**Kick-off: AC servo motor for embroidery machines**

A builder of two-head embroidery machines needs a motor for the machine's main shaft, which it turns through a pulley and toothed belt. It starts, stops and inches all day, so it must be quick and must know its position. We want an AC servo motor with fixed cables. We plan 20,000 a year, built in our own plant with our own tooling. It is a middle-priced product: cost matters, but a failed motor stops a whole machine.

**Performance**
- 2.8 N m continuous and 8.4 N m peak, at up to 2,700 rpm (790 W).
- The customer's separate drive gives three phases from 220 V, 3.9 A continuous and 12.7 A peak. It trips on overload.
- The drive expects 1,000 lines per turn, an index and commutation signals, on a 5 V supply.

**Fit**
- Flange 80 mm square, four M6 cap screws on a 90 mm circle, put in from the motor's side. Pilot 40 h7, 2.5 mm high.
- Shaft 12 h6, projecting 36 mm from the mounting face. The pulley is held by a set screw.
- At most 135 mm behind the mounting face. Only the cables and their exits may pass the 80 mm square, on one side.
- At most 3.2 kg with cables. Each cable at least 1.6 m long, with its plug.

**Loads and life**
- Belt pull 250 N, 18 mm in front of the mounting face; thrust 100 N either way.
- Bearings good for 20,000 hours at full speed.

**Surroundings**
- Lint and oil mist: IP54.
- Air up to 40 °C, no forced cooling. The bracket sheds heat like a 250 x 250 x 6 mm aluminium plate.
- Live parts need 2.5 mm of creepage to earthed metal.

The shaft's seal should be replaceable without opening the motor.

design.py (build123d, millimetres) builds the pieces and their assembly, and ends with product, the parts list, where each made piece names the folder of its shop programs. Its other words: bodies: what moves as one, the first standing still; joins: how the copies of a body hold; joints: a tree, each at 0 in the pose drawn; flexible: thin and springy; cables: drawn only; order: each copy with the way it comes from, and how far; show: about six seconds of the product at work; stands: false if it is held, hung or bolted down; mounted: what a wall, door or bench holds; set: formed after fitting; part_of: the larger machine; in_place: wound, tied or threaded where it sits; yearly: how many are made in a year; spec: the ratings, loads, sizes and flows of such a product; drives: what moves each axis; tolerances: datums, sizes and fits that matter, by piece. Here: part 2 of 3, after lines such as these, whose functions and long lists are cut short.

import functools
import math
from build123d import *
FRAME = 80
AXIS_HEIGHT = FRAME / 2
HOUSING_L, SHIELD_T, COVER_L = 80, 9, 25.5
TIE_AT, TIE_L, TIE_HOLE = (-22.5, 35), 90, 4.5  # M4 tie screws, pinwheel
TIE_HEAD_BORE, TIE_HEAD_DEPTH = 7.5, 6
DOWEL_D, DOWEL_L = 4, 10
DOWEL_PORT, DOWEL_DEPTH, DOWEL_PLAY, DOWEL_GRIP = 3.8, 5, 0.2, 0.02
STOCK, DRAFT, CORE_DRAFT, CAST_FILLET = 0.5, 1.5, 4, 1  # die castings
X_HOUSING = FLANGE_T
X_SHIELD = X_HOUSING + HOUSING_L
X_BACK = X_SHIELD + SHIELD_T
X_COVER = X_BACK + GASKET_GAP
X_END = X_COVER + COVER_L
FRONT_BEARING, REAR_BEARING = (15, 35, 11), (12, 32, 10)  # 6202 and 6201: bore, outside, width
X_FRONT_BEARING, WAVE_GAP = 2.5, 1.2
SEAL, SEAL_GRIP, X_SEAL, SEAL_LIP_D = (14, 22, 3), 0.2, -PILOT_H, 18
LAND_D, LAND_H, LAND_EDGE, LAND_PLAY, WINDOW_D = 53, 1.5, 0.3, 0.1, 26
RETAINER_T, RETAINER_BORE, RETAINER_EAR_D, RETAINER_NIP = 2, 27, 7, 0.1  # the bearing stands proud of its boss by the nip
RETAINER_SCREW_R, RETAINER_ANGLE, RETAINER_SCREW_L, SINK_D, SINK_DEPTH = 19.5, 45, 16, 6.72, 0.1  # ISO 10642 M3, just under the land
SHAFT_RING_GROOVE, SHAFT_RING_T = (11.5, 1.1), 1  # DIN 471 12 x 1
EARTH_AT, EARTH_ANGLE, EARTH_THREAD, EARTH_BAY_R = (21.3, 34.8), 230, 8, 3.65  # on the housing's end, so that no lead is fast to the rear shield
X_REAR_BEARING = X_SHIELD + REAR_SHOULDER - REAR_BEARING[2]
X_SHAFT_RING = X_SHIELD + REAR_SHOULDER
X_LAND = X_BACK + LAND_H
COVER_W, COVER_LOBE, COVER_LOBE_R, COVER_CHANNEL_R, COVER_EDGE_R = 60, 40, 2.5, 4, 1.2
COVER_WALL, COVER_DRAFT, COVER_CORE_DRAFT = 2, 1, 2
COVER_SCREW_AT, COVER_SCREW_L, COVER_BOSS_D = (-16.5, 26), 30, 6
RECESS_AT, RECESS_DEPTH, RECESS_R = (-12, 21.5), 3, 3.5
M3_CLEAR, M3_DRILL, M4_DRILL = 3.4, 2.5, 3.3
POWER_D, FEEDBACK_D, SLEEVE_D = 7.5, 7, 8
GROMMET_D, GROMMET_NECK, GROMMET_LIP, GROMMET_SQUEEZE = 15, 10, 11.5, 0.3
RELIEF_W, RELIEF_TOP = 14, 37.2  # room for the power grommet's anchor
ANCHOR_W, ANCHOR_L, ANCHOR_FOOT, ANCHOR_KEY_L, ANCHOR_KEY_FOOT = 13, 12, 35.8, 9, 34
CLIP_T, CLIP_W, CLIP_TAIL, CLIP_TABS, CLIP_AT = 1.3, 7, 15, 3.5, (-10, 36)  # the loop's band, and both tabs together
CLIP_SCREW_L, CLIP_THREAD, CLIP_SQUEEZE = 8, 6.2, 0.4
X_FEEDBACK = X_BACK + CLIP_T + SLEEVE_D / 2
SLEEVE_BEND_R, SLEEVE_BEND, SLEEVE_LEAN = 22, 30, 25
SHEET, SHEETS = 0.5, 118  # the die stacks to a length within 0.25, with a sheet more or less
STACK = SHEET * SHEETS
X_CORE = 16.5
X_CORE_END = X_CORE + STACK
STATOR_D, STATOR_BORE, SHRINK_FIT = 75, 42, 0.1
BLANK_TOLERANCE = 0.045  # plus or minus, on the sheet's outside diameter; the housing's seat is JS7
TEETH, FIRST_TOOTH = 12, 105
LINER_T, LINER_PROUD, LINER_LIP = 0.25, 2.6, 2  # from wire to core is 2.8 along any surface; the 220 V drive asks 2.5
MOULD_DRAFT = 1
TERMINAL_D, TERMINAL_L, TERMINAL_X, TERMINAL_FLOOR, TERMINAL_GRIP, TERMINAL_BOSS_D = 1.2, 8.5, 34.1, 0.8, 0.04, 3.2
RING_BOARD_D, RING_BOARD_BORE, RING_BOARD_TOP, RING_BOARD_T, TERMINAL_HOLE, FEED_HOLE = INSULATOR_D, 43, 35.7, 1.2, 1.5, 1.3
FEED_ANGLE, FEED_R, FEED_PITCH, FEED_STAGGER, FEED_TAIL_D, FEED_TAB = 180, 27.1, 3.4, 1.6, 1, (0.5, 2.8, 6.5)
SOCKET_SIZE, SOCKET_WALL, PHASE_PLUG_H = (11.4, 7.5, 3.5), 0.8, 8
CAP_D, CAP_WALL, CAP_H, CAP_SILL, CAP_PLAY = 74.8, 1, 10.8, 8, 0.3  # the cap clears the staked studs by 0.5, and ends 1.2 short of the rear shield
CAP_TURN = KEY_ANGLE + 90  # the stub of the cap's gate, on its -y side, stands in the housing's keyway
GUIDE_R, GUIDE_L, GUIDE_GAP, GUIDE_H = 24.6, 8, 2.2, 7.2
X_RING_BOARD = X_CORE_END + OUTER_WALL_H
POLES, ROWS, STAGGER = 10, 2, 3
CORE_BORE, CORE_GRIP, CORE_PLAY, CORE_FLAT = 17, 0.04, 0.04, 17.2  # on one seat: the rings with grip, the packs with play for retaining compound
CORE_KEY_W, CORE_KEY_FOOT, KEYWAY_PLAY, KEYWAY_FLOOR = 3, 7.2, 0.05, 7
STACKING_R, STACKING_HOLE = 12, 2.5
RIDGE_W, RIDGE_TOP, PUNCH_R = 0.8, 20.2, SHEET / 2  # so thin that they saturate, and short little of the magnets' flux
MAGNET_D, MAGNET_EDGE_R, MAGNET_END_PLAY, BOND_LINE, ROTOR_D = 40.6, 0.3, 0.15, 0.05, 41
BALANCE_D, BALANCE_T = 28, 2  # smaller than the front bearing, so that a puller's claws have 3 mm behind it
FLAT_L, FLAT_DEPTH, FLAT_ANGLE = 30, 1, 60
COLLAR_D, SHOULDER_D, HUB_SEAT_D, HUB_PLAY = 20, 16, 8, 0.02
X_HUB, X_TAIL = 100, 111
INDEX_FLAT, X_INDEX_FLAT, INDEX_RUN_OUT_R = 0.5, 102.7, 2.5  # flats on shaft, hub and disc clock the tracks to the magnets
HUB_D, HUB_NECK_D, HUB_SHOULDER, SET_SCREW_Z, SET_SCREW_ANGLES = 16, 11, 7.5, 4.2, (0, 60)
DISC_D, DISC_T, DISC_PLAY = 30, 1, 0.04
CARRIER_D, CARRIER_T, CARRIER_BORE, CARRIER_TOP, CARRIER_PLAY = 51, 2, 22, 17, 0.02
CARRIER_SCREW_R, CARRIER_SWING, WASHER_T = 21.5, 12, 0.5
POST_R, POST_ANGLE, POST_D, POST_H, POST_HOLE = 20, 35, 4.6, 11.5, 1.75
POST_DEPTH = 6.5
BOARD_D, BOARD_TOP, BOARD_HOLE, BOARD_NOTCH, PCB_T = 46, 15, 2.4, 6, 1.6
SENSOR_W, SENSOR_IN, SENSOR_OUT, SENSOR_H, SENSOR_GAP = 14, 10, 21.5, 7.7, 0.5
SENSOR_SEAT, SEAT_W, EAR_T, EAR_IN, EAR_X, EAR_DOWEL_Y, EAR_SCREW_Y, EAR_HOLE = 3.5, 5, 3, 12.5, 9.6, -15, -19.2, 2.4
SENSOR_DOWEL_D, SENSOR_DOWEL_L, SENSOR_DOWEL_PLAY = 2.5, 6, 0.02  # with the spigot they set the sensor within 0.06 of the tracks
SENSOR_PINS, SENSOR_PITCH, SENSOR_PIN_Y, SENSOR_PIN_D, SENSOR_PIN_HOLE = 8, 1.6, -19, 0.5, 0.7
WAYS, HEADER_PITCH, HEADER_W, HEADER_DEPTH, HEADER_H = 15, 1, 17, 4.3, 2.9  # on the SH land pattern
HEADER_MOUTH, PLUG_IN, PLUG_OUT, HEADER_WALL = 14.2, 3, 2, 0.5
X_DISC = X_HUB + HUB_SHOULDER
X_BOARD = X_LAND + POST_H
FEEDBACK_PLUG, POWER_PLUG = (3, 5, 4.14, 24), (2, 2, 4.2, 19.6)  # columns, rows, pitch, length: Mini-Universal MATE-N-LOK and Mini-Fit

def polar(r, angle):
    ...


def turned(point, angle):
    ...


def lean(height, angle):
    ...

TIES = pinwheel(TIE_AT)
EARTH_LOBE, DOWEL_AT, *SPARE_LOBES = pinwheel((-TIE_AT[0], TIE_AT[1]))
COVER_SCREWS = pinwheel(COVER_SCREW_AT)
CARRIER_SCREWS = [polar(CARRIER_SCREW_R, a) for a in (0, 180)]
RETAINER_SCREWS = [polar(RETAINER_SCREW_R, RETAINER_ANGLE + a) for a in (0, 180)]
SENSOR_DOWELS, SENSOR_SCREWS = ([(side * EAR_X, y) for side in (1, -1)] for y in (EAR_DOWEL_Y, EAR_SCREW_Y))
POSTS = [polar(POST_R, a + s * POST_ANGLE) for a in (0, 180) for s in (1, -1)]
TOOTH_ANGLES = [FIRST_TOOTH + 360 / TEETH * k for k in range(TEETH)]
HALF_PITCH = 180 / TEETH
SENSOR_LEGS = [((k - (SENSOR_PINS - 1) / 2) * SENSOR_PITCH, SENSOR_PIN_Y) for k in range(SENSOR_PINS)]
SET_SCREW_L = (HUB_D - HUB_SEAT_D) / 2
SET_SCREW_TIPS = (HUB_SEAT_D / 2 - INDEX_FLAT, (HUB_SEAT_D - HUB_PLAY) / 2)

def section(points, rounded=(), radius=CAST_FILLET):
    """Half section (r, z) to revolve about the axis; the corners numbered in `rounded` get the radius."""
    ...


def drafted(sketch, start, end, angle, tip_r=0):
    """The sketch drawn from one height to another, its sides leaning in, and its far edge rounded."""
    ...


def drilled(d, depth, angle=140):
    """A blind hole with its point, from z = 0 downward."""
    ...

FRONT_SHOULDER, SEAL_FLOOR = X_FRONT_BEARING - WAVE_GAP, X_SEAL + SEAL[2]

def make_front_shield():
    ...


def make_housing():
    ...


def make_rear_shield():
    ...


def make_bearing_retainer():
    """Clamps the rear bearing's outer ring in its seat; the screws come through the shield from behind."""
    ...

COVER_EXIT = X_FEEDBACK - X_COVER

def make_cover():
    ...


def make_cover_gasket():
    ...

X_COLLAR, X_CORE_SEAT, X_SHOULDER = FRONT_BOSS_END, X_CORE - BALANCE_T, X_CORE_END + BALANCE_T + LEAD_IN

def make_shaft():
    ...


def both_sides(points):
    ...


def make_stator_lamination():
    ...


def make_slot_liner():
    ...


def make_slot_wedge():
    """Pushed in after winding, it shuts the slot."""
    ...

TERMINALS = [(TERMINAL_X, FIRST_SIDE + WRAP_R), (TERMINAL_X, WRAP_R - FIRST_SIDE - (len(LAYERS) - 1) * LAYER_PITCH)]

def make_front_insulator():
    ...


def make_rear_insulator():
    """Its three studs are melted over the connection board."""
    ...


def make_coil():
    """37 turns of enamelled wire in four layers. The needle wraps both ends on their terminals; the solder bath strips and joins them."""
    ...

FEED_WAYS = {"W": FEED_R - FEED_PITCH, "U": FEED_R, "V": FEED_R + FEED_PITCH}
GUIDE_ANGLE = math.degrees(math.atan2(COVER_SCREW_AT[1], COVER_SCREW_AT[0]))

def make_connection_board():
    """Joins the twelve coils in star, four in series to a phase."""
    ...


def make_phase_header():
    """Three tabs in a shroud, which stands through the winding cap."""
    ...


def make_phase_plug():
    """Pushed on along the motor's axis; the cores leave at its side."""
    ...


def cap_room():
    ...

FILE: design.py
def make_winding_cap():
    """Keeps the terminals from the housing and the rear shield, and holds the phase cores clear of the shield's screw pad."""
    with BuildPart() as cap:
        revolve(section([(0, 0), (CAP_D / 2, 0), (CAP_D / 2 - lean(CAP_H, MOULD_DRAFT), CAP_H), (0, CAP_H)], [2], 1.5 * CAP_WALL))
        revolve(cap_room(), mode=Mode.SUBTRACT)
        # the bore, with notches for the bearing retainer's ears and for the header, which clocks the cap
        with BuildSketch(Plane.XY.offset(CAP_H - CAP_WALL)):
            Circle(RING_BOARD_BORE / 2)
            with PolarLocations(RETAINER_SCREW_R, 2, start_angle=RETAINER_ANGLE - CAP_TURN):
                RectangleRounded(RETAINER_EAR_D + 2 * CAP_WALL, 2 * RETAINER_EAR_D, 2)
            with Locations(Rot(Z=FEED_ANGLE - CAP_TURN) * Pos(FEED_R + SOCKET_SIZE[0] / 2 + CAP_PLAY, 0)):
                RectangleRounded(FEED_R, SOCKET_SIZE[1] + 2 * CAP_PLAY, CAP_PLAY, align=(Align.MAX, Align.CENTER))
        extrude(amount=CAP_WALL, mode=Mode.SUBTRACT)
        # notch for the power grommet's anchor
        with BuildSketch(Plane.XY.offset(CAP_SILL)):
            with Locations(Rot(Z=-CAP_TURN) * Pos(0, RING_BOARD_TOP)):
                RectangleRounded(RELIEF_W, RELIEF_W, CAP_WALL / 2, align=(Align.CENTER, Align.MIN))
        extrude(amount=CAP_H - CAP_SILL, taper=-3 * MOULD_DRAFT, mode=Mode.SUBTRACT)
        # two walls that grip the three cores, one over the other
        with BuildSketch(Plane.XY.offset(CAP_H)):
            with Locations(*[Rot(Z=GUIDE_ANGLE - CAP_TURN) * Pos(GUIDE_R + side * (GUIDE_GAP + CAP_WALL) / 2, 0) for side in (1, -1)]):
                Rectangle(CAP_WALL, GUIDE_L)
        extrude(amount=GUIDE_H, taper=0.6 * MOULD_DRAFT)
    return cap.part


# ================================================================ rotor
PACK_L, PACK_SHEETS = STACK / ROWS, SHEETS // ROWS
MAGNET_L = PACK_L - 2 * MAGNET_END_PLAY
SHEET_BORE = CORE_BORE + CORE_GRIP + CORE_PLAY
FIRST_POLE = 90 + STAGGER / 2  # beside the key, so that the second pack is staggered by being turned over
HALF_POLE = 180 / POLES
STACKING_HOLES = [polar(STACKING_R, a) for a in (0, 180)]


def make_rotor_lamination():
    """A flat for each magnet, between ridges that place it and take its torque; a key in the bore, and two holes for the pins on which a pack is bonded."""
    with BuildPart() as sheet:
        with BuildSketch() as outline:
            RegularPolygon(CORE_FLAT, POLES, major_radius=False, rotation=FIRST_POLE + HALF_POLE)
            with PolarLocations(RIDGE_TOP, POLES, start_angle=FIRST_POLE + HALF_POLE):
                Rectangle(RIDGE_TOP - CORE_FLAT, RIDGE_W, align=(Align.MAX, Align.CENTER))
            fillet(outline.vertices(), PUNCH_R)
            Circle(SHEET_BORE / 2, mode=Mode.SUBTRACT)
            with Locations((0, CORE_KEY_FOOT)):
                RectangleRounded(CORE_KEY_W, CORE_KEY_W, PUNCH_R, align=(Align.CENTER, Align.MIN))
            with Locations(*STACKING_HOLES):
                Circle(STACKING_HOLE / 2, mode=Mode.SUBTRACT)
        extrude(amount=SHEET)
    return sheet.part


def make_magnet():
    """A tile with a flat back and slanted sides: it is bonded to the core's flat and to the flanks of both ridges."""
    back, flank = CORE_FLAT + BOND_LINE, RIDGE_W / 2 + BOND_LINE
    half_back = lean(back, HALF_POLE) - flank / math.cos(math.radians(HALF_POLE))
    with BuildPart() as magnet:
        with BuildSketch() as tile:
            Circle(MAGNET_D / 2)
            Polygon(*both_sides([(back, -half_back), (MAGNET_D, -half_back - lean(MAGNET_D - back, HALF_POLE))]), align=None, mode=Mode.INTERSECT)
            fillet(tile.vertices().group_by(Axis.X)[0], MAGNET_EDGE_R)
        extrude(amount=MAGNET_L)
    return magnet.part


MAGNET_ANGLES = [FLAT_ANGLE + FIRST_POLE - STAGGER * row + 360 / POLES * k for row in range(ROWS) for k in range(POLES)]


def ring(bore, outside, length, edge=0):
    with BuildPart() as part:
        with BuildSketch():
            Circle(outside / 2)
            Circle(bore / 2, mode=Mode.SUBTRACT)
        extrude(amount=length)
        if edge:
            chamfer(part.edges().filter_by(GeomType.CIRCLE).sort_by(SortBy.RADIUS)[-2:], edge)
    return part.part


def make_rotor_wrap():
    return ring(MAGNET_D, ROTOR_D, STACK)


def make_balance_ring():
    return ring(CORE_BORE, BALANCE_D, BALANCE_T)


# ================================================================ encoder
HUB_L = X_TAIL - X_HUB
HUB_NECK_R, HUB_EDGE = (HUB_NECK_D - DISC_PLAY) / 2, 0.3
HUB_FLAT = HUB_NECK_R - INDEX_FLAT
HUB_OUTLINE = [(HUB_NECK_R - HUB_EDGE, HUB_L), (HUB_NECK_R, HUB_L - HUB_EDGE), (HUB_NECK_R, HUB_SHOULDER), (HUB_D / 2, HUB_SHOULDER), (HUB_D / 2, 0)]


def make_disc_hub():
    with BuildPart() as hub:
        revolve(section([(HUB_SEAT_D / 2, HUB_L), *HUB_OUTLINE, (HUB_SEAT_D / 2 + HUB_EDGE, 0), (HUB_SEAT_D / 2, HUB_EDGE)]))
        with Locations(*[Plane((*polar(HUB_D / 2, a), SET_SCREW_Z), z_dir=polar(1, a)) for a in SET_SCREW_ANGLES]):
            Hole(1.5, SET_SCREW_L + 1)  # M3
        # the disc's flat, in line with the first set screw
        with Locations((HUB_FLAT, 0, HUB_SHOULDER)):
            Box(HUB_D, HUB_D, HUB_L, align=(Align.MIN, Align.CENTER, Align.MIN), mode=Mode.SUBTRACT)
    return hub.part


def make_code_disc():
    """The flat in its bore lies at a fixed angle to the index and the commutation tracks."""
    with BuildPart() as disc:
        with BuildSketch():
            Circle(DISC_D / 2)
            Circle(HUB_NECK_D / 2, mode=Mode.SUBTRACT)
            with Locations((HUB_NECK_D / 2 - INDEX_FLAT, 0)):
                Rectangle(2 * INDEX_FLAT, HUB_NECK_D, align=(Align.MIN, Align.CENTER))
        extrude(amount=DISC_T)
    return disc.part


def swing_slots(width):
    """Round each of the carrier's screws, as far as it can be turned."""
    with BuildSketch(mode=Mode.PRIVATE) as slots:
        for angle in (0, 180):
            with BuildLine(mode=Mode.PRIVATE) as arc:
                CenterArc((0, 0), CARRIER_SCREW_R, angle - CARRIER_SWING, 2 * CARRIER_SWING)
            SlotArc(arc.edge(), width)
    return slots.sketch


CARRIER_SPIGOT_R = (WINDOW_D - CARRIER_PLAY) / 2


@functools.cache
def carrier_casting():
    """The carrier as it leaves the die, with stock under the plate, round the spigot and on the sensor's seats."""
    under, tip, spigot = -STOCK, -LAND_H, CARRIER_SPIGOT_R + STOCK
    with BuildPart() as casting:
        with BuildSketch(mode=Mode.PRIVATE) as plate:
            Circle(CARRIER_D / 2)
            with Locations((0, CARRIER_TOP)):
                Rectangle(CARRIER_D, CARRIER_D, align=(Align.CENTER, Align.MIN), mode=Mode.SUBTRACT)
        add(drafted(plate.sketch, under, CARRIER_T, CORE_DRAFT))
        revolve(section([(0, under), (spigot + lean(LAND_H, 2 * CORE_DRAFT), under), (spigot, tip), (0, tip)]))
        for slot in swing_slots(M3_CLEAR).faces():
            add(drafted(slot, under, CARRIER_T, -2 * CORE_DRAFT), mode=Mode.SUBTRACT)
        revolve(section([(0, tip), (CARRIER_BORE / 2, tip), (CARRIER_BORE / 2 + lean(CARRIER_T - tip, 1.5 * CORE_DRAFT), CARRIER_T), (0, CARRIER_T)]), mode=Mode.SUBTRACT)
        with Locations(*[(*p, CARRIER_T) for p in POSTS]):
            Cone(POST_D / 2 + lean(POST_H - CARRIER_T, 2 * DRAFT), POST_D / 2, POST_H - CARRIER_T, align=(Align.CENTER, Align.CENTER, Align.MIN))
        with BuildSketch(Plane.XY.offset(CARRIER_T)):
            with Locations(*[(x, (EAR_DOWEL_Y + EAR_SCREW_Y) / 2) for x, _ in SENSOR_DOWELS]):
                SlotCenterToCenter(EAR_DOWEL_Y - EAR_SCREW_Y, SEAT_W + STOCK, rotation=90)
        extrude(amount=SENSOR_SEAT + STOCK - CARRIER_T, taper=1.5 * CORE_DRAFT)
    return casting.part


def make_encoder_carrier():
    """Turns in the rear shield's window, which is bored with the bearing's seat, to trim the signals to the rotor's poles."""
    with BuildPart() as carrier:
        add(carrier_casting())
        # underside and spigot
        revolve(section([(CARRIER_SPIGOT_R - LAND_EDGE, -LAND_H), (CARRIER_SPIGOT_R, LAND_EDGE - LAND_H), (CARRIER_SPIGOT_R, 0), (CARRIER_D, 0), (CARRIER_D, -LAND_H)]), mode=Mode.SUBTRACT)
        # the sensor's seats
        with BuildSketch(Plane.XY.offset(SENSOR_SEAT)):
            with Locations(*[(x, (EAR_DOWEL_Y + EAR_SCREW_Y) / 2) for x, _ in SENSOR_DOWELS]):
                Rectangle(SEAT_W + 1, 3 * SEAT_W)
        extrude(amount=STOCK, mode=Mode.SUBTRACT)
        with Locations(*SENSOR_DOWELS):
            Hole((SENSOR_DOWEL_D - DOWEL_GRIP) / 2)
        with Locations(*SENSOR_SCREWS):
            Hole(1)  # M2
        with Locations(*[(*p, POST_H) for p in POSTS]):
            add(drilled(POST_HOLE, POST_DEPTH), mode=Mode.SUBTRACT)
    return carrier.part


def encoder_board_outline():
    """Cut flat for the wires, and notched so that a driver reaches the carrier's screws at every setting."""
    with BuildSketch(mode=Mode.PRIVATE) as outline:
        Circle(BOARD_D / 2)
        with Locations((0, BOARD_TOP)):
            Rectangle(BOARD_D, BOARD_D, align=(Align.CENTER, Align.MIN), mode=Mode.SUBTRACT)
        add(swing_slots(BOARD_NOTCH), mode=Mode.SUBTRACT)
    return outline.sketch


def make_encoder_board():
    with BuildPart() as board:
        extrude(encoder_board_outline(), PCB_T)
        with Locations(*POSTS):
            Hole(BOARD_HOLE / 2)
        with Locations(*SENSOR_LEGS):
            Hole(SENSOR_PIN_HOLE / 2)
    return board.part


def make_optical_sensor():
    """A fork over the disc's rim: lamp and lens on one side, detectors on the other. Its ears are dowelled to the carrier; the board only takes its leads."""
    seat = SENSOR_SEAT - POST_H
    with BuildPart() as sensor:
        with Locations((0, -SENSOR_IN, seat)):
            Box(SENSOR_W, SENSOR_OUT - SENSOR_IN, SENSOR_H, align=(Align.CENTER, Align.MAX, Align.MIN))
        with BuildSketch(Plane.XY.offset(seat)):
            with Locations((0, -EAR_IN)):
                RectangleRounded(2 * EAR_X + SEAT_W, SENSOR_OUT - EAR_IN, 2, align=(Align.CENTER, Align.MAX))
            for places, d in ((SENSOR_DOWELS, SENSOR_DOWEL_D + SENSOR_DOWEL_PLAY), (SENSOR_SCREWS, EAR_HOLE)):
                with Locations(*places):
                    Circle(d / 2, mode=Mode.SUBTRACT)
        extrude(amount=EAR_T)
        with Locations((0, 0, X_DISC + DISC_T / 2 - X_BOARD)):
            Cylinder(DISC_D / 2 + 2 * SENSOR_GAP, DISC_T + 2 * SENSOR_GAP, mode=Mode.SUBTRACT)
        with Locations(*[(*p, seat + SENSOR_H) for p in SENSOR_LEGS]):
            Cylinder(SENSOR_PIN_D / 2, PCB_T + 1.4, align=(Align.CENTER, Align.CENTER, Align.MIN))
    return sensor.part


def plug_tongue():
    """The keyed part of the encoder plug that enters the header."""
    with BuildPart(mode=Mode.PRIVATE) as tongue:
        with Locations((0, HEADER_MOUTH, HEADER_H / 2)):
            Box(HEADER_W - 2 * HEADER_WALL, PLUG_IN, HEADER_H - 2 * HEADER_WALL, align=(Align.CENTER, Align.MAX, Align.CENTER))
        with Locations(*[(side * (HEADER_W / 2 - HEADER_WALL), HEADER_MOUTH, HEADER_WALL) for side in (1, -1)]):
            Box(1, PLUG_IN, 1, align=(Align.CENTER, Align.MAX, Align.CENTER), mode=Mode.SUBTRACT)
    return tongue.part


def make_encoder_header():
    with BuildPart() as header:
        with Locations((0, HEADER_MOUTH, 0)):
            Box(HEADER_W, HEADER_DEPTH, HEADER_H, align=(Align.CENTER, Align.MAX, Align.MIN))
        add(plug_tongue(), mode=Mode.SUBTRACT)
    return header.part


def make_encoder_plug():
    with BuildPart() as plug:
        add(plug_tongue())
        with Locations((0, HEADER_MOUTH, HEADER_H / 2)):
            Box(HEADER_W, PLUG_OUT, HEADER_H - HEADER_WALL, align=(Align.CENTER, Align.MIN, Align.CENTER))
    return plug.part


# ================================================================ standard parts
def bearing_rings(bore, outside, width):
    """The inner ring with its raceway, and the outer ring with balls and seals."""
    parting, pitch_r, ball_r = bore + 0.32 * (outside - bore), (bore + outside) / 4, 0.15 * (outside - bore)
    with BuildPart() as inner:
        add(ring(bore, parting, width))
        with Locations((0, 0, width / 2)):
            Torus(pitch_r, ball_r + 0.03, mode=Mode.SUBTRACT)
    with BuildPart() as outer:
        add(ring(parting + 0.6, outside, width, 0.3))
        with Locations((0, 0, width / 2)):
            Torus(pitch_r, ball_r)
    return inner.part, outer.part


def cap_screw(d, length):
    """ISO 4762."""
    head, key = {3: (5.5, 2.5), 4: (7, 3)}[d]
    with BuildPart() as screw:
        revolve(section([(0, -length), (0.38 * d, -length), (d / 2, 0.12 * d - length), (d / 2, 0), (head / 2, 0), (head / 2, 0.9 * d), (head / 2 - 0.1 * d, d), (0, d)]))
        with BuildSketch(Plane.XY.offset(d)):
            RegularPolygon(key / 2, 6, major_radius=False)
        extrude(amount=-0.55 * d, mode=Mode.SUBTRACT)
    return screw.part


def countersunk_screw(length):
    """ISO 10642 M3."""
    head = SINK_D / 2
    with BuildPart() as screw:
        revolve(section([(0, -length), (1.2, -length), (1.5, 0.3 - length), (1.5, 1.5 - head), (head, 0), (0, 0)]))
        with BuildSketch():
            RegularPolygon(1, 6, major_radius=False)
        extrude(amount=-1.3, mode=Mode.SUBTRACT)
    return screw.part


def pan_head_screw(d, length, head, height, side=0.45, tip=0.12):
    """With a cross recess (ISO 7045, ISO 7049, DIN 7985); side is the straight share of the head's height."""
    rim = side * height
    with BuildPart() as screw:
        with BuildSketch(Plane.XZ):
            with BuildLine():
                Polyline((0.28 * head, height), (0, height), (0, -length), (max(d / 2 - tip * d, 0.2), -length), (d / 2, tip * d - length), (d / 2, 0), (head / 2, 0), (head / 2, rim))
                RadiusArc((head / 2, rim), (0.28 * head, height), -head / 2)
            make_face()
        revolve()
        with BuildSketch(Plane.XY.offset(height)):
            Rectangle(0.5 * head, 0.12 * head)
            Rectangle(0.12 * head, 0.5 * head)
        extrude(amount=-0.6 * height, mode=Mode.SUBTRACT)
    return screw.part


def make_set_screw():
    """ISO 4026 M3."""
    with BuildPart() as screw:
        revolve(section([(0, -SET_SCREW_L), (1.15, -SET_SCREW_L), (1.5, 0.35 - SET_SCREW_L), (1.5, 0), (0, 0)]))
        with BuildSketch():
            RegularPolygon(0.75, 6, major_radius=False)
        extrude(amount=-1.5, mode=Mode.SUBTRACT)
    return screw.part


def pin(d, length, lead):
    with BuildPart() as part:
        Cylinder(d / 2, length, align=(Align.CENTER, Align.CENTER, Align.MIN))
        chamfer(part.edges().filter_by(GeomType.CIRCLE), lead)
    return part.part


def circlip(groove_d, width, thickness):
    """A retaining ring in a shaft's groove."""
    eye_r = groove_d / 2 + 0.7 * width
    with BuildPart() as clip:
        with BuildSketch():
            Circle(groove_d / 2 + width)
            Circle(groove_d / 2, mode=Mode.SUBTRACT)
            with Locations(*[polar(eye_r + 0.15 * width, 90 + side * math.degrees(2.4 / eye_r)) for side in (1, -1)]):
                Circle(1.6)
                Circle(0.8, mode=Mode.SUBTRACT)
            Rectangle(1.8, groove_d, align=(Align.CENTER, Align.MIN), mode=Mode.SUBTRACT)
        extrude(amount=thickness)
    return clip.part


WAVE_D, WAVE_BORE, WAVE_T, WAVES, WAVE_PRESS = 34.5, 28, 0.4, 3, 0.3


def make_wave_washer():
    """It presses the front bearing's outer ring with about 85 N."""
    rise, steps = (WAVE_GAP + WAVE_PRESS - WAVE_T) / 2, 12 * WAVES
    rims = [[Edge.make_spline([(*polar(d / 2, 360 * k / steps), z + rise - rise * math.cos(2 * math.pi * WAVES * k / steps)) for k in range(steps)], periodic=True)
             for d in (WAVE_BORE, WAVE_D)] for z in (0, WAVE_T)]
    loop = [*rims[0], *reversed(rims[1])]
    return Solid(Shell([Face.make_surface_from_curves(a, b) for a, b in zip(loop, [*loop[1:], loop[0]])])).fix()


def make_shaft_seal():
    """From its back to its open side, which faces the machine's oil; the lip is drawn into the shaft, and the rim into its seat."""
    bore, outside, width = SEAL[0] / 2, (SEAL[1] + SEAL_GRIP) / 2, SEAL[2]
    with BuildPart() as seal:
        revolve(section([(bore + 0.5, 0), (outside, 0), (outside, width), (outside - 1, width), (outside - 1, 1.2), (bore + 1.4, 1.2), (bore + 1.4, width - 0.5),
                         (bore + 0.5, width - 0.5), (bore - 0.2, width - 1.2)]))
    return seal.part


GROMMET_TOP = FRAME / 2 + 2.5
LIP_T = 1.3


def make_power_grommet():
    """Moulded on the cable's jacket, and pinched between the housing and the rear shield. z runs out from the motor's axis, x to the rear.

    Its square anchor bears on the inside of both against a pull, and is keyed in the shield's bay against twist.
    """
    bore, neck, out = POWER_D / 2, (GROMMET_NECK + GROMMET_SQUEEZE) / 2, GROMMET_D / 2
    with BuildPart() as grommet:
        with BuildSketch(Plane.YZ) as anchor:
            with Locations((0, ANCHOR_KEY_FOOT)):
                Rectangle(ANCHOR_W, RELIEF_TOP - ANCHOR_KEY_FOOT, align=(Align.CENTER, Align.MIN))
            fillet(anchor.vertices().group_by(Axis.Y)[-1], 1.5)
        extrude(amount=ANCHOR_L / 2, both=True)
        with Locations((ANCHOR_L / 2 - ANCHOR_KEY_L, 0, ANCHOR_FOOT)):
            Box(ANCHOR_L, ANCHOR_W, ANCHOR_L, align=(Align.MAX, Align.CENTER, Align.MAX), mode=Mode.SUBTRACT)
        revolve(section([(0, RELIEF_TOP), (neck, RELIEF_TOP), (neck, FRAME / 2), (out, FRAME / 2), (out, GROMMET_TOP), (0, GROMMET_TOP)], [4], 2))
        Hole(bore, FRAME)
    return grommet.part


CLIP_FOOT = CLIP_AT[1] - CLIP_W / 2
FEEDBACK_LIP = COVER_W / 2 - COVER_WALL - 0.2


def make_feedback_grommet():
    """It slides into the cover's notch, with its flat side on the gasket. z runs out from the motor's axis, x to the rear."""
    with BuildPart() as grommet:
        for d, start, end, flat in ((GROMMET_LIP, FEEDBACK_LIP - LIP_T, FEEDBACK_LIP, COVER_EXIT), (GROMMET_NECK + GROMMET_SQUEEZE, FEEDBACK_LIP, COVER_W / 2, COVER_EXIT),
                                    (GROMMET_D, COVER_W / 2, CLIP_FOOT, X_FEEDBACK - X_BACK)):
            with BuildSketch(Plane.XY.offset(start)):
                Circle(d / 2)
                Rectangle(flat, min(d, GROMMET_LIP), align=(Align.MAX, Align.CENTER))
                with Locations((-flat, 0)):
                    Rectangle(d, d, align=(Align.MAX, Align.CENTER), mode=Mode.SUBTRACT)
            extrude(amount=end - start)
        fillet(grommet.faces().sort_by(Axis.Z)[-1].edges().filter_by(GeomType.CIRCLE), 1)
        Hole((SLEEVE_D - GROMMET_SQUEEZE) / 2, FRAME)
    return grommet.part


SLEEVE_STRAIGHT = CLIP_AT[1] + CLIP_W / 2 + 1


def sleeve_point(angle):
    """Place and direction on the bent part of the feedback cable's sleeve, in the grommet's frame."""
    out, up = SLEEVE_BEND_R * (1 - math.cos(math.radians(angle))), SLEEVE_BEND_R * math.sin(math.radians(angle))
    return Vector(*polar(out, 90 + SLEEVE_LEAN), SLEEVE_STRAIGHT + up), Vector(*polar(math.sin(math.radians(angle)), 90 + SLEEVE_LEAN), math.cos(math.radians(angle)))


def make_sleeve():
    foot = FEEDBACK_LIP - LIP_T
    with BuildPart() as sleeve:
        with BuildLine():
            straight = Line((0, 0, foot), (0, 0, SLEEVE_STRAIGHT))
            TangentArc(straight @ 1, sleeve_point(SLEEVE_BEND)[0], tangent=(0, 0, 1))
        with BuildSketch(Plane.XY.offset(foot)):
            Circle(SLEEVE_D / 2)
            Circle(FEEDBACK_D / 2, mode=Mode.SUBTRACT)
        sweep()
    return sleeve.part


def make_p_clip():
    """Its two thickened tabs lie on the rear shield, under one screw."""
    back = X_BACK - X_FEEDBACK
    with BuildPart() as clip:
        with BuildSketch(Plane.XY.offset(CLIP_FOOT)):
            Circle(SLEEVE_D / 2 + CLIP_T)
            with Locations((back, 0)):
                Rectangle(CLIP_TABS, CLIP_TAIL, align=(Align.MIN, Align.MAX))
            Circle((SLEEVE_D - CLIP_SQUEEZE) / 2, mode=Mode.SUBTRACT)
        extrude(amount=CLIP_W)
        fillet(clip.edges().filter_by(Axis.X).group_by(Axis.Y)[0], 2.5)
        with Locations(Plane((back + CLIP_TABS, *CLIP_AT), z_dir=(1, 0, 0))):
            Hole(M3_CLEAR / 2, CLIP_TABS)
    return clip.part


LUG_T, LUG_L, LUG_BARREL_D, TOOTHED_T, CORE_D = 0.8, 11, 3.4, 0.4, 2.2


def make_earth_lug():
    """Ring terminal, crimped on its lead; the barrel points along +x."""
    with BuildPart() as lug:
        with BuildSketch():
            Circle(2.8)
            Rectangle(LUG_L, LUG_BARREL_D - 1, align=(Align.MIN, Align.CENTER))
            Circle(1.6, mode=Mode.SUBTRACT)
        extrude(amount=LUG_T)
        with BuildSketch(Plane.YZ.offset(LUG_L)):
            with Locations((0, LUG_BARREL_D / 2 + 0.1)):
                Circle(LUG_BARREL_D / 2)
        extrude(amount=-5)
    return lug.part


def drive_plug(columns, rows, pitch, length):
    """A keyed plug with its latch, lying on its side; the wires enter at y = 0."""
    wide, high = columns * pitch + 1.2, rows * pitch + 1.2
    with BuildPart() as plug:
        Box(wide, length, high, align=(Align.CENTER, Align.MIN, Align.MIN))
        fillet(plug.edges().filter_by(Axis.Y), 1)
        with BuildSketch(Plane((0, length, high / 2), x_dir=(1, 0, 0), z_dir=(0, 1, 0))):
            with GridLocations(pitch, pitch, columns, rows):
                Rectangle(pitch - 0.8, pitch - 0.8)
        extrude(amount=-length / 2, mode=Mode.SUBTRACT)
        with Locations((0, length - 1, high)):
            Box(wide / 2, 3, 1.2, align=(Align.CENTER, Align.MAX, Align.MIN))
    return plug.part


# ================================================================ cables
POWER_RUN = [
    (90, 7, 102), (88, 24, 111), (82, 42, 107), (66, 59, 81), (49, 70, 62), (21, 79, 54), (2, 85, 53), (-18, 94, 47), (-40, 105, 42), (-63, 110, 38), (-87, 110, 34),
    (-108, 99, 32), (-118, 78, 29), (-115, 55, 28), (-99, 38, 27), (-75, 33, 28), (-53, 41, 30), (-33, 56, 31), (-23, 77, 30), (-21, 101, 29), (-30, 122, 30),
    (-46, 139, 27), (-66, 153, 21), (-85, 156, 18), (-105, 151, 22), (-124, 134, 25), (-139, 120, 25), (-153, 104, 18), (-158, 84, 12), (-153, 60, 13), (-139, 40, 15),
    (-120, 26, 16), (-97, 18, 16), (-73, 17, 17), (-50, 22, 13), (-33, 37, 11), (-23, 59, 6), (-16, 82, 7), (-20, 103, 16), (-35, 120, 24), (-55, 132, 26),
    (-77, 139, 25), (-100, 134, 24), (-122, 122, 23), (-134, 100, 22), (-136, 77, 20), (-129, 54, 22), (-113, 36, 23), (-91, 25, 23), (-68, 25, 21), (-46, 35, 20),
    (-32, 53, 19), (-28, 76, 19), (-32, 101, 19), (-43, 121, 18), (-52, 143, 15), (-70, 161, 15), (-88, 164, 22), (-105, 152, 35), (-109, 129, 44), (-101, 106, 49),
    (-87, 86, 43), (-78, 71, 27), (-74, 55, 11), (-73, 31, 4), (-69, 8, 14), (-63, 1, 35), (-58, 12, 54), (-55, 34, 59), (-57, 59, 43), (-61, 76, 18), (-59, 93, 6),
    (-52, 111, 4), (-40, 138, 12), (-39, 160, 11), (-51, 180, 5), (-71, 195, 4), (-87, 212, 4)]
FEEDBACK_RUN = [
    (99, 13, 102), (96, 27, 104), (94, 42, 96), (95, 55, 66), (79, 57, 45), (57, 54, 40), (23, 55, 52), (7, 61, 56), (-10, 72, 52), (-29, 86, 43), (-49, 97, 38),
    (-71, 103, 31), (-94, 99, 25), (-111, 81, 21), (-110, 59, 21), (-93, 44, 23), (-70, 44, 23), (-52, 60, 22), (-45, 83, 22), (-50, 107, 24), (-65, 124, 21),
    (-86, 133, 17), (-109, 127, 15), (-124, 111, 17), (-132, 89, 13), (-129, 66, 11), (-116, 46, 8), (-96, 33, 9), (-71, 31, 14), (-52, 43, 15), (-38, 62, 16),
    (-37, 86, 21), (-40, 109, 28), (-53, 127, 33), (-73, 142, 34), (-96, 142, 31), (-118, 131, 30), (-133, 112, 30), (-140, 90, 31), (-141, 66, 33), (-131, 44, 34),
    (-112, 29, 35), (-90, 21, 34), (-66, 18, 31), (-42, 22, 25), (-27, 39, 20), (-22, 62, 16), (-24, 86, 10), (-27, 109, 6), (-37, 132, 4), (-59, 144, 4),
    (-84, 145, 5), (-107, 136, 6), (-124, 128, 4), (-152, 115, 4), (-163, 101, 6), (-171, 77, 4), (-163, 55, 4), (-142, 42, 6), (-119, 36, 12), (-96, 35, 17),
    (-72, 39, 13), (-51, 49, 8), (-38, 69, 9), (-37, 92, 14), (-48, 113, 18), (-60, 134, 15), (-80, 149, 12), (-104, 154, 13), (-123, 147, 25), (-128, 128, 39),
    (-118, 107, 47), (-102, 89, 44), (-90, 75, 30), (-85, 60, 14), (-82, 37, 5), (-83, 10, 6), (-88, -5, 22), (-92, -3, 43), (-92, 15, 57), (-83, 44, 53),
    (-71, 63, 43), (-66, 75, 34), (-54, 95, 12), (-38, 114, 9), (-24, 123, 23), (-20, 119, 44), (-30, 105, 59), (-49, 91, 57), (-72, 87, 32), (-87, 93, 13),
    (-102, 99, 6), (-128, 112, 10)]
FEEDBACK_PLUG_AT = (-140, 132, 0)
POWER_PLUG_AT, POWER_PLUG_TURN = (-126, 252, 0), 40
# the screen's drain wire leaves the jacket at the plug, and ends in a lug for the drive's earth screw
SCREEN_D, SCREEN_RUN = 1.4, [(-142, 128, 11), (-151, 123, 11), (-159, 130, 7), (-158, 144, 2), (-149, 158, 2)]
SCREEN_LUG = Location((-126, 166, 0), 190)
BEND_DIAMETERS = 3
SIGNAL_D, SIGNAL_APART = 0.7, 0.9
SIGNAL_COLOURS = ("red", "black", "blue", "dark blue", "green", "dark green", "yellow", "orange", "brown", "dark brown", "grey", "dark grey", "white", "purple", "yellow")
X, BACK, UP, DOWN = (1, 0, 0), (-1, 0, 0), (0, 0, 1), (0, 0, -1)


def on_axis(x, turn=0):
    """The place of a piece whose origin lies on the shaft's axis at x."""
    return Location(Plane((x, 0, AXIS_HEIGHT), x_dir=(0, 1, 0), z_dir=X)) * Rot(Z=turn)


def spot(x, point):
    """A point of a piece's cross-section, in the product."""
    return x, point[0], AXIS_HEIGHT + point[1]


def cable(d, colour, *stations):
    """A station is (point, direction), or a point that the cable passes smoothly."""
    points = [Vector(s[0] if len(s) == 2 else s) for s in stations]
    through = []
    for k, (station, here) in enumerate(zip(stations, points)):
        before, after = points[max(k - 1, 0)], points[min(k + 1, len(points) - 1)]
        way = Vector(station[1]) if len(station) == 2 else sum(((b - a).normalized() for a, b in ((before, here), (here, after)) if a != b), Vector())
        through.append(["frame", list(here), list(way.normalized())])
    return {"d": d, "finish": f"{colour} plastic", "through": through}


def laid(d, colour, *corners):
    """A wire that runs straight from corner to corner, and bends at each with three diameters' radius."""
    stations = []
    for before, corner, after in zip(*([Vector(c) for c in corners[k:]] for k in range(3))):
        into, out = (corner - before).normalized(), (after - corner).normalized()
        reach = lean(BEND_DIAMETERS * d, into.get_angle(out) / 2)
        arc = Edge.make_tangent_arc(corner - into * reach, into, corner + out * reach)
        stations += [(arc @ t, arc % t) for t in (0, 0.25, 0.5, 0.75, 1)]
    return cable(d, colour, (corners[0], stations[0][1]), *stations, (corners[-1], stations[-1][1]))

def cables():
    power_in, feedback_in = ANCHOR_KEY_FOOT, FEEDBACK_LIP - LIP_T - 1.5
    exit_at = Location((X_FEEDBACK, 0, AXIS_HEIGHT))
    sleeve = [(exit_at.position + p, way) for p, way in (sleeve_point(0), sleeve_point(SLEEVE_BEND))]
    plug_in = Vector(FEEDBACK_PLUG_AT) + (0, 0, 11)
    barrel = lambda lug, beyond=0: (lug * Pos(LUG_L + beyond, 0, LUG_BARREL_D / 2)).position
    runs = [cable(POWER_D, "black", (spot(X_SHIELD, (0, power_in)), UP), (spot(X_SHIELD, (0, GROMMET_TOP + 1)), UP), *POWER_RUN),
            cable(FEEDBACK_D, "black", (spot(X_FEEDBACK, (0, feedback_in)), UP), *sleeve, *FEEDBACK_RUN, (plug_in, (-0.3, 1, 0.2))),
            cable(SCREEN_D, "yellow", *SCREEN_RUN, (barrel(SCREEN_LUG), -SCREEN_LUG.x_axis.direction))]
    # the power cores inside: U, V and W through the winding cap's guide to the phase plug; earth, with the most slack, to its lug
    apart, way = CORE_D / 2 + 0.1, math.radians(GUIDE_ANGLE)
    lane = lambda y: (y, (GUIDE_R - y * math.cos(way)) / math.sin(way))
    across, x_entry, entry = math.sqrt(2) * apart, X_RING_BOARD + RING_BOARD_T + (SOCKET_SIZE[2] + PHASE_PLUG_H) / 2, -SOCKET_SIZE[1] / 2
    for phase, colour, level, y in (("U", "blue", 1, 0), ("V", "yellow", 0, -across), ("W", "black", -1, 0)):
        x, into = X_SHIELD + 2 * apart * level, lambda before: turned((FEED_WAYS[phase], entry - before), FEED_ANGLE)
        runs.append(laid(CORE_D, colour, spot(X_SHIELD + across * level, (y, power_in)), spot(x, lane(y)), spot(x, lane(into(0)[0])),
                         *([spot(x_entry, into(1.5))] if level else []), spot(x_entry, into(0))))
    lug = on_axis(X_SHIELD) * EARTH_LUG
    beyond = (across - EARTH_AT[0]) / math.cos(math.radians(EARTH_ANGLE)) - LUG_L
    runs.append(laid(CORE_D, "green", spot(X_SHIELD, (across, power_in)), barrel(lug, beyond), barrel(lug)))
    # the same cores at the free end, into their plug
    jacket, plug, pitch = Vector(POWER_RUN[-1]), Location(POWER_PLUG_AT, POWER_PLUG_TURN), POWER_PLUG[2]
    along = (jacket - POWER_RUN[-2]).normalized()
    for colour, side, level, spread in (("green", -1, -1, (-109, 226, 2)), ("black", 1, -1, (-101, 227, 1.2)), ("blue", -1, 1, (-100, 225, 4)), ("yellow", 1, 1, (-95, 224, 6))):
        way_in = plug * Pos(side * pitch / 2, 0, pitch + 0.6 + level * pitch / 2)
        runs.append(cable(CORE_D, colour, (jacket + along.cross(Vector(UP)) * side * apart + (0, 0, level * apart), along), spread, (way_in.position, plug.y_axis.direction)))
    # the feedback cores: a slack S over the disc and the board's flat, into the encoder plug
    x_plug, plug_back = X_BOARD + PCB_T + HEADER_H / 2, HEADER_MOUTH + PLUG_OUT
    for k, colour in enumerate(SIGNAL_COLOURS):
        way, (column, row) = ((WAYS - 1) / 2 - k) * HEADER_PITCH, divmod(k, 3)
        x, y, dip = X_FEEDBACK + (row - 1) * SIGNAL_APART, (2 - column) * SIGNAL_APART, plug_back + 2.5 + 1.3 * row
        runs.append(laid(SIGNAL_D, colour, spot(x, (y, feedback_in)), spot(x, (y, dip)), spot(x_plug, (way, dip + 2.5)), spot(x_plug, (way, plug_back))))
    return runs


EARTH_LUG = Pos(*EARTH_AT, TOOTHED_T) * Rot(Z=EARTH_ANGLE)

if __name__ == "__main__":
    stator_lamination, rotor_lamination, liner, coil, magnet = make_stator_lamination(), make_rotor_lamination(), make_slot_liner(), make_coil(), make_magnet()
    balance_ring, dowel, set_screw, washer, lug = make_balance_ring(), pin(DOWEL_D, DOWEL_L, 0.4), make_set_screw(), ring(3.2, 7, WASHER_T), make_earth_lug()
    front_inner, front_outer = bearing_rings(*FRONT_BEARING)
    rear_inner, rear_outer = bearing_rings(*REAR_BEARING)
    tie_screw, cover_screw = cap_screw(4, TIE_L), cap_screw(3, COVER_SCREW_L)
    carrier_screw, board_screw = pan_head_screw(3, 8, 5.6, 2.4), pan_head_screw(2.2, 6.5, 4.2, 1.8, tip=0.8)
    wedge, terminal, retainer_screw = make_slot_wedge(), pin(TERMINAL_D, TERMINAL_L, 0.3), countersunk_screw(RETAINER_SCREW_L)
    sensor_dowel, sensor_screw = pin(SENSOR_DOWEL_D, SENSOR_DOWEL_L, 0.25), pan_head_screw(2, 6, 4, 1.6)
    flip, turned_over = Rot(X=180), Pos(Z=SHEET) * Rot(Y=180)
    assembly = Compound(children=[
        on_axis(0) * make_front_shield(),  # Front shield-1
        on_axis(X_HOUSING) * make_housing(),  # Housing-1
        on_axis(X_SHIELD) * make_rear_shield(),  # Rear shield-1
        on_axis(X_BACK) * make_cover_gasket(),  # Cover gasket-1
        on_axis(X_COVER) * make_cover(),  # Cover-1
        *[on_axis(TIE_HEAD_DEPTH) * Pos(p) * flip * tie_screw for p in TIES],  # Tie screw
        *[on_axis(x - DOWEL_L / 2) * Pos(DOWEL_AT) * dowel for x in (X_HOUSING, X_SHIELD)],  # Dowel
        *[on_axis(X_END - RECESS_DEPTH) * Pos(p) * cover_screw for p in COVER_SCREWS],  # Cover screw
        *[on_axis(X_CORE + SHEET * k, FIRST_TOOTH) * stator_lamination for k in range(SHEETS)],  # Stator lamination
        *[on_axis(X_CORE - LINER_PROUD, a + HALF_PITCH) * liner for a in TOOTH_ANGLES],  # Slot liner
        *[on_axis(X_CORE - LINER_PROUD, a + HALF_PITCH) * wedge for a in TOOTH_ANGLES],  # Slot wedge
        on_axis(X_CORE, FIRST_TOOTH + 720 / TEETH) * flip * make_front_insulator(),  # Front insulator-1
        on_axis(X_CORE_END, FIRST_TOOTH) * make_rear_insulator(),  # Rear insulator-1
        *[on_axis(X_CORE_END + TERMINAL_FLOOR, a) * Pos(p) * terminal for a in TOOTH_ANGLES for p in TERMINALS],  # Terminal pin
        *[on_axis(X_CORE + STACK / 2, a) * coil for a in TOOTH_ANGLES],  # Coil
        on_axis(X_RING_BOARD) * make_connection_board(),  # Connection board-1
        on_axis(X_RING_BOARD + RING_BOARD_T, FEED_ANGLE) * make_phase_header(),  # Phase header-1
        on_axis(X_RING_BOARD + RING_BOARD_T, FEED_ANGLE) * make_phase_plug(),  # Phase plug-1
        on_axis(X_CORE_END, CAP_TURN) * make_winding_cap(),  # Winding cap-1
        on_axis(0, FLAT_ANGLE) * make_shaft(),  # Shaft-1
        *[on_axis(x) * balance_ring for x in (X_CORE_SEAT, X_CORE_END)],  # Balance ring
        *[on_axis(X_CORE + SHEET * k, FLAT_ANGLE) * (turned_over if k >= PACK_SHEETS else Location()) * rotor_lamination for k in range(SHEETS)],  # Rotor lamination
        *[on_axis(X_CORE + PACK_L * (k // POLES) + MAGNET_END_PLAY, a) * magnet for k, a in enumerate(MAGNET_ANGLES)],  # Magnet
        on_axis(X_CORE) * make_rotor_wrap(),  # Rotor wrap-1
        on_axis(SEAL_FLOOR) * flip * make_shaft_seal(),  # Shaft seal-1
        on_axis(FRONT_SHOULDER) * make_wave_washer(),  # Wave washer-1
        on_axis(X_FRONT_BEARING) * front_inner,  # Front bearing inner ring-1
        on_axis(X_FRONT_BEARING) * front_outer,  # Front bearing outer ring-1
        on_axis(X_REAR_BEARING) * rear_inner,  # Rear bearing inner ring-1
        on_axis(X_REAR_BEARING) * rear_outer,  # Rear bearing outer ring-1
        on_axis(X_REAR_BEARING - RETAINER_T, RETAINER_ANGLE) * make_bearing_retainer(),  # Bearing retainer-1
        *[on_axis(X_LAND - SINK_DEPTH) * Pos(p) * retainer_screw for p in RETAINER_SCREWS],  # Retainer screw
        on_axis(X_SHAFT_RING) * circlip(SHAFT_RING_GROOVE[0], 2.1, SHAFT_RING_T),  # Shaft circlip-1
        on_axis(X_SHIELD) * Pos(EARTH_AT) * ring(3.2, 6, TOOTHED_T),  # Toothed washer-1
        on_axis(X_SHIELD) * EARTH_LUG * lug,  # Earth lug-1
        SCREEN_LUG * lug,  # Earth lug-2
        on_axis(X_SHIELD) * EARTH_LUG * Pos(Z=LUG_T) * pan_head_screw(3, 8, 5.6, 2.4),  # Earth screw-1
        on_axis(X_LAND) * make_encoder_carrier(),  # Encoder carrier-1
        *[on_axis(X_LAND + CARRIER_T) * Pos(p) * washer for p in CARRIER_SCREWS],  # Carrier washer
        *[on_axis(X_LAND + CARRIER_T + WASHER_T) * Pos(p) * carrier_screw for p in CARRIER_SCREWS],  # Carrier screw
        on_axis(X_HUB, FLAT_ANGLE) * make_disc_hub(),  # Disc hub-1
        *[on_axis(X_HUB + SET_SCREW_Z, FLAT_ANGLE + a) * Pos(X=tip + SET_SCREW_L) * Rot(Y=90) * set_screw for a, tip in zip(SET_SCREW_ANGLES, SET_SCREW_TIPS)],  # Set screw
        on_axis(X_DISC, FLAT_ANGLE) * make_code_disc(),  # Code disc-1
        on_axis(X_BOARD) * make_encoder_board(),  # Encoder board-1
        on_axis(X_BOARD) * make_optical_sensor(),  # Optical sensor-1
        *[on_axis(X_LAND + SENSOR_SEAT + EAR_T - SENSOR_DOWEL_L) * Pos(p) * sensor_dowel for p in SENSOR_DOWELS],  # Sensor dowel
        *[on_axis(X_LAND + SENSOR_SEAT + EAR_T) * Pos(p) * sensor_screw for p in SENSOR_SCREWS],  # Sensor screw
        on_axis(X_BOARD + PCB_T) * make_encoder_header(),  # Encoder header-1
        on_axis(X_BOARD + PCB_T) * make_encoder_plug(),  # Encoder plug-1
        *[on_axis(X_BOARD + PCB_T) * Pos(p) * board_screw for p in POSTS],  # Board screw
        Pos(X_SHIELD, 0, AXIS_HEIGHT) * make_power_grommet(),  # Power grommet-1
        Pos(X_FEEDBACK, 0, AXIS_HEIGHT) * make_feedback_grommet(),  # Feedback grommet-1
        Pos(X_FEEDBACK, 0, AXIS_HEIGHT) * make_sleeve(),  # Cable sleeve-1
        Pos(X_FEEDBACK, 0, AXIS_HEIGHT) * make_p_clip(),  # P-clip-1
        on_axis(X_BACK + CLIP_TABS) * Pos(CLIP_AT) * pan_head_screw(3, CLIP_SCREW_L, 6, 2.4, side=0.7),  # Clip screw-1
        Pos(FEEDBACK_PLUG_AT) * drive_plug(*FEEDBACK_PLUG),  # Feedback plug-1
        Location(POWER_PLUG_AT, POWER_PLUG_TURN) * drive_plug(*POWER_PLUG),  # Power plug-1
    ])


def copies(name, count):
    return [f"{name}-{k + 1}" for k in range(count)]


def put(names, way=None, travel=0):
    return {"put": [names] if isinstance(names, str) else names, **({"from": way, "travel": travel} if way else {})}


STATOR_SHEETS, ROTOR_SHEETS = copies("Stator lamination", SHEETS), copies("Rotor lamination", SHEETS)
COILS, LINERS, MAGNETS = copies("Coil", TEETH), copies("Slot liner", TEETH), copies("Magnet", POLES * ROWS)
WEDGES, PINS = copies("Slot wedge", TEETH), copies("Terminal pin", 2 * TEETH)
PACKS = [ROTOR_SHEETS[:PACK_SHEETS], ROTOR_SHEETS[PACK_SHEETS:]]
RATED_TORQUE, RATED_RPM, BELT_PULL = 2.8, 2700, 250

product = {
    "name": "AC servo motor, 80 mm flange, 2.8 N m, with encoder and cables",
    "yearly": 20000,
    "pieces": {
        "Front shield": {"folder": "front_shield", "material": "aluminium A380", "finish": "cast aluminium"},
        "Housing": {"folder": "housing", "material": "aluminium 6063-T6", "finish": "aluminium"},
        "Rear shield": {"folder": "rear_shield", "material": "aluminium A380", "finish": "cast aluminium",
                        "threads": [*({"male": False, "d": 4, "pitch": 0.7, "from": [*p, 0], "to": [*p, SHIELD_T]} for p in TIES)]},
        "Bearing retainer": {"folder": "bearing_retainer", "material": "steel DC01", "finish": "zinc steel"},
        "Cover": {"folder": "cover", "material": "aluminium A380", "finish": "aluminium"},
        "Cover gasket": {"folder": "cover_gasket", "material": "rubber NBR", "finish": "black rubber"},
        "Stator lamination": {"folder": "stator_lamination", "material": "electrical steel M400-50A", "finish": "steel"},
        "Slot liner": {"folder": "slot_liner", "material": "PET", "finish": "white plastic"},
        "Slot wedge": {"folder": "slot_wedge", "material": "PA6-GF30 V0", "finish": "#c9a83c plastic"},
        "Front insulator": {"folder": "front_insulator", "material": "PA6-GF30 V0", "finish": "black plastic"},
        "Rear insulator": {"folder": "rear_insulator", "material": "PA6-GF30 V0", "finish": "black plastic", "set": True},
        "Coil": {"folder": "coil", "material": "copper", "finish": "copper", "flexible": True},  # pliable while it is wound, stiff once varnished
        "Connection board": {"folder": "connection_board", "material": "FR4", "finish": "green plastic"},
        "Winding cap": {"folder": "winding_cap", "material": "PA6-GF30 V0", "finish": "black plastic"},
        "Shaft": {"folder": "shaft", "material": "steel C45", "finish": "steel"},
        "Rotor lamination": {"folder": "rotor_lamination", "material": "electrical steel M400-50A", "finish": "steel"},
        "Balance ring": {"folder": "balance_ring", "material": "brass C260", "finish": "brass"},
        "Disc hub": {"folder": "disc_hub", "material": "brass C360", "finish": "brass"},
        "Encoder carrier": {"folder": "encoder_carrier", "material": "aluminium A380", "finish": "cast aluminium"},
        "Encoder board": {"folder": "encoder_board", "material": "FR4", "finish": "green plastic"},
        "Magnet": {"bought": "NdFeB rotor magnet N50SH, tile 11.7 x 3.05 x 29.2, nickel-plated", "material": "NdFeB", "finish": "nickel", "grams": 6.8},  # magnetised on the rotor, north at the key, then south and north in turn
        "Rotor wrap": {"bought": "aramid roving in epoxy, wound 0.2 thick", "material": "aramid", "finish": "#c9a83c plastic", "grams": 2.1, "flexible": True},  # stiff once cured
        "Front bearing inner ring": {"bought": "BEARING 6202", "grams": 12},
        "Front bearing outer ring": {"bought": "BEARING 6202", "grams": 33},
        "Rear bearing inner ring": {"bought": "BEARING 6201", "grams": 9},
        "Rear bearing outer ring": {"bought": "BEARING 6201", "grams": 28},
        "Wave washer": {"bought": "wave spring washer 34.5 x 28 x 0.4, 2.7 high, for a 6202", "material": "spring steel", "finish": "blackened steel", "flexible": True},
        "Shaft seal": {"bought": "radial shaft seal 14 x 22 x 3, NBR", "material": "rubber NBR", "finish": "black rubber"},
        "Shaft circlip": {"bought": "circlip DIN 471 12 x 1", "material": "spring steel", "finish": "blackened steel", "flexible": True},
        "Dowel": {"bought": f"ISO2338 {DOWEL_D}x{DOWEL_L}"},
        "Sensor dowel": {"bought": f"ISO2338 {SENSOR_DOWEL_D}x{SENSOR_DOWEL_L}"},
        # the steel screws go in with medium threadlocker, all but the earth screw, which has its toothed washer, and the sensor's
        "Tie screw": {"bought": f"ISO4762 M4x{TIE_L}", "finish": "blackened steel"},
        "Cover screw": {"bought": f"ISO4762 M3x{COVER_SCREW_L}", "finish": "blackened steel"},
        "Clip screw": {"bought": f"pan head screw DIN 7985 M3x{CLIP_SCREW_L}", "material": "steel", "finish": "blackened steel",
                       "threads": [{"male": True, "d": 3, "pitch": 0.5, "from": [0, 0, 0], "to": [0, 0, -CLIP_SCREW_L]}]},
        "Carrier screw": {"bought": "ISO7045 M3x8"},
        "Carrier washer": {"bought": "ISO7089 M3"},
        "Retainer screw": {"bought": f"ISO10642 M3x{RETAINER_SCREW_L}"},
        "Sensor screw": {"bought": "ISO7045 M2x6"},  # locked by a dry nylon patch, which spares the sensor's PC; tightened to 0.04 N m over the patch's drag
        "Earth screw": {"bought": "ISO7045 M3x8"},
        "Board screw": {"bought": "TAPPING 2.2x6.5"},
        "Set screw": {"bought": "ISO4026 M3x4", "finish": "blackened steel"},
        "Toothed washer": {"bought": "toothed lock washer DIN 6798 A3.2", "material": "spring steel", "finish": "zinc steel"},
        "Earth lug": {"bought": "earth ring terminal M3, 0.5 to 1 mm2", "material": "copper", "finish": "tin"},
        "Code disc": {"bought": "glass code disc 30 x 11 x 1 with a flat, 1000 lines, index, U V W for 10 poles", "material": "glass", "finish": "clear"},
        "Optical sensor": {"bought": "six-channel optical encoder module 5 V 0.25 W, 1000 lines, with locating holes, 115 C", "material": "PC", "finish": "black plastic", "grams": 1.5},
        "Encoder header": {"bought": "keyed header 1 mm, side entry, 15 ways, gold, 1 A, 125 C", "material": "PPS-GF40", "finish": "#e8e0cc plastic"},
        "Encoder plug": {"bought": "keyed plug 1 mm, 15 ways, gold, 1 A, 125 C", "material": "PBT-GF30", "finish": "white plastic"},
        "Terminal pin": {"bought": f"coil terminal pin {TERMINAL_D} x {TERMINAL_L}, knurled foot, tinned", "material": "brass C260", "finish": "tin"},
        "Phase header": {"bought": "keyed header, 3 tabs 2.8 x 0.5, 400 V 14 A, 125 C", "material": "PBT-GF30 V0", "finish": "#e8e0cc plastic"},
        "Phase plug": {"bought": "keyed plug, 3 locking flag receptacles 2.8, 400 V 14 A, 125 C", "material": "PBT-GF30 V0", "finish": "white plastic"},
        "Power grommet": {"bought": "strain-relief grommet for a 10 hole, moulded on the 7.5 cable", "material": "TPE", "finish": "black rubber"},
        "Feedback grommet": {"bought": "slide-in cable grommet for a 10 notch, bore 8", "material": "rubber NBR", "finish": "black rubber"},
        "Cable sleeve": {"bought": "heat-shrink sleeve 9/3, 25 long", "material": "TPE", "finish": "black rubber"},
        "P-clip": {"bought": "nylon P-clip for 8 mm cable", "material": "PA6", "finish": "black plastic", "flexible": True},
        "Feedback plug": {"bought": "plug Mini-Universal MATE-N-LOK, 15 ways", "material": "PA6", "finish": "#e0d2c0 plastic", "grams": 8},
        "Power plug": {"bought": "plug Mini-Fit Plus HCS, 4 ways, 600 V 13 A", "material": "PA6", "finish": "#e0d2c0 plastic", "grams": 3},
    },
    "bodies": {
        "frame": ["Housing-1"],
        "rotor": ["Shaft-1", *ROTOR_SHEETS, *MAGNETS, "Rotor wrap-1", *copies("Balance ring", 2), "Front bearing inner ring-1", "Rear bearing inner ring-1", "Shaft circlip-1",
                  "Disc hub-1", "Code disc-1", *copies("Set screw", 2)],
    },
    "joins": [
        *([sheet, "Housing-1", "press"] for sheet in STATOR_SHEETS),  # shrink fit; the key is bedded in its way with heat-curing epoxy
        *([a, b, "glue"] for a, b in zip(STATOR_SHEETS, STATOR_SHEETS[1:])),  # bonding varnish on the sheet
        *([name, STATOR_SHEETS[SHEETS // 2], "glue"] for name in LINERS),  # the impregnating varnish bonds a liner to all the sheets
        # the same varnish holds wedges, insulators, cap and coils
        *([wedge, liner, "glue"] for wedge, liner in zip(WEDGES, LINERS)),
        ["Front insulator-1", STATOR_SHEETS[0], "glue"], ["Rear insulator-1", STATOR_SHEETS[-1], "glue"], ["Winding cap-1", STATOR_SHEETS[-1], "glue"],
        *([name, end, "glue"] for name in COILS for end in ("Front insulator-1", "Rear insulator-1")),
        *([name, "Rear insulator-1", "press"] for name in PINS),
        *([name, other, "solder"] for k, name in enumerate(PINS) for other in (COILS[k // 2], "Connection board-1")),
        ["Rear insulator-1", "Connection board-1", "stake"], ["Phase header-1", "Connection board-1", "solder"],
        ["Phase plug-1", "Phase header-1", "press"],  # the receptacles grip their tabs
        *([name, "Shaft-1", "press"] for name in (*copies("Balance ring", 2), "Front bearing inner ring-1", "Rear bearing inner ring-1")),
        *([a, b, "glue"] for pack in PACKS for a, b in zip(pack, pack[1:])),  # bonding varnish on the sheet
        *([name, "Shaft-1", "glue"] for name in ROTOR_SHEETS),  # retaining compound; the key carries the torque
        *([name, PACKS[k // POLES][PACK_SHEETS // 2], "glue"] for k, name in enumerate(MAGNETS)),  # epoxy bonds a magnet to all the sheets of its pack
        *(["Rotor wrap-1", name, "glue"] for name in MAGNETS),
        ["Shaft seal-1", "Front shield-1", "press"], ["Dowel-1", "Front shield-1", "press"], ["Dowel-2", "Rear shield-1", "press"],
        *([name, "Encoder carrier-1", "press"] for name in copies("Sensor dowel", 2)),
        ["Shaft circlip-1", "Shaft-1", "snap"],
        ["Code disc-1", "Disc hub-1", "glue"],
        ["Optical sensor-1", "Encoder board-1", "solder"], ["Encoder header-1", "Encoder board-1", "solder"],
        ["Encoder plug-1", "Encoder header-1", "press"],  # a friction lock that comes out by hand
        ["P-clip-1", "Cable sleeve-1", "clamp"],
        ["Housing-1", "Power grommet-1", "clamp"],  # the tie screws pinch it between the housing and the rear shield
    ],
    # the stator's shrink fit
    "tolerances": {
        "Stator lamination": {"features": [{"at": [(STATOR_D + SHRINK_FIT) / 2, 0, SHEET / 2], "size": [-BLANK_TOLERANCE, BLANK_TOLERANCE]}]},
        "Housing": {"features": [{"at": [STATOR_D / 2, 0, HOUSING_L / 2], "size": "JS7"}]},
    },
    "joints": [{"name": "shaft", "type": "hinge", "on": "frame", "moves": "rotor", "at": [0, 0, AXIS_HEIGHT], "axis": X}],
    # Direct drive. 148 turns a phase, with the magnets at 80 C: 0.80 N m/A, 48 V per 1,000 rpm, and 0.72 N m/A at the peak; 1.55 ohm between lines when cold.
    "drives": [{"joint": "shaft", "by": [STATOR_SHEETS[SHEETS // 4], MAGNETS[0]], "rated": RATED_TORQUE, "peak": 3 * RATED_TORQUE, "speed": RATED_RPM * 6, "brake": False}],
    # Supply rails, both from the machine's servo drive, which is a box of its own:
    #   U, V, W: three phases from a 220 V inverter, 3.9 A rated, 12.7 A peak; power cable 4 x 0.75 mm2, 105 C, by the phase plug to the connection board and the twelve coils.
    #   Earth: the power cable's green core to its own screw in the housing; bare faces and the screws carry it on to core, shields and cover.
    #   5 V, 0.25 A: feedback cable, 7 pairs and screen, to the encoder board and the optical sensor.
    # The sensor's A, B, Z, U, V and W go through two RS-422 drivers and the feedback cable to the drive's encoder input.
    # There is no brake and no fan: at the rating 76 W leave by housing and flange (1.5 W/K on a 250 x 250 x 6 plate), and the rear end is near 100 C in air of 40 C.
    # So the encoder's parts are of the 115 and 125 C grades. Fuse and overload trip are in the drive, and the machine's stop button cuts it.
    "cables": cables(),
    "order": [
        {"group": "rear frame", "steps": [put("Rear insulator-1"), put(PINS, X, 5)]},
        {"group": "ring board", "steps": [put("Connection board-1"), put("Phase header-1", X, 5)]},
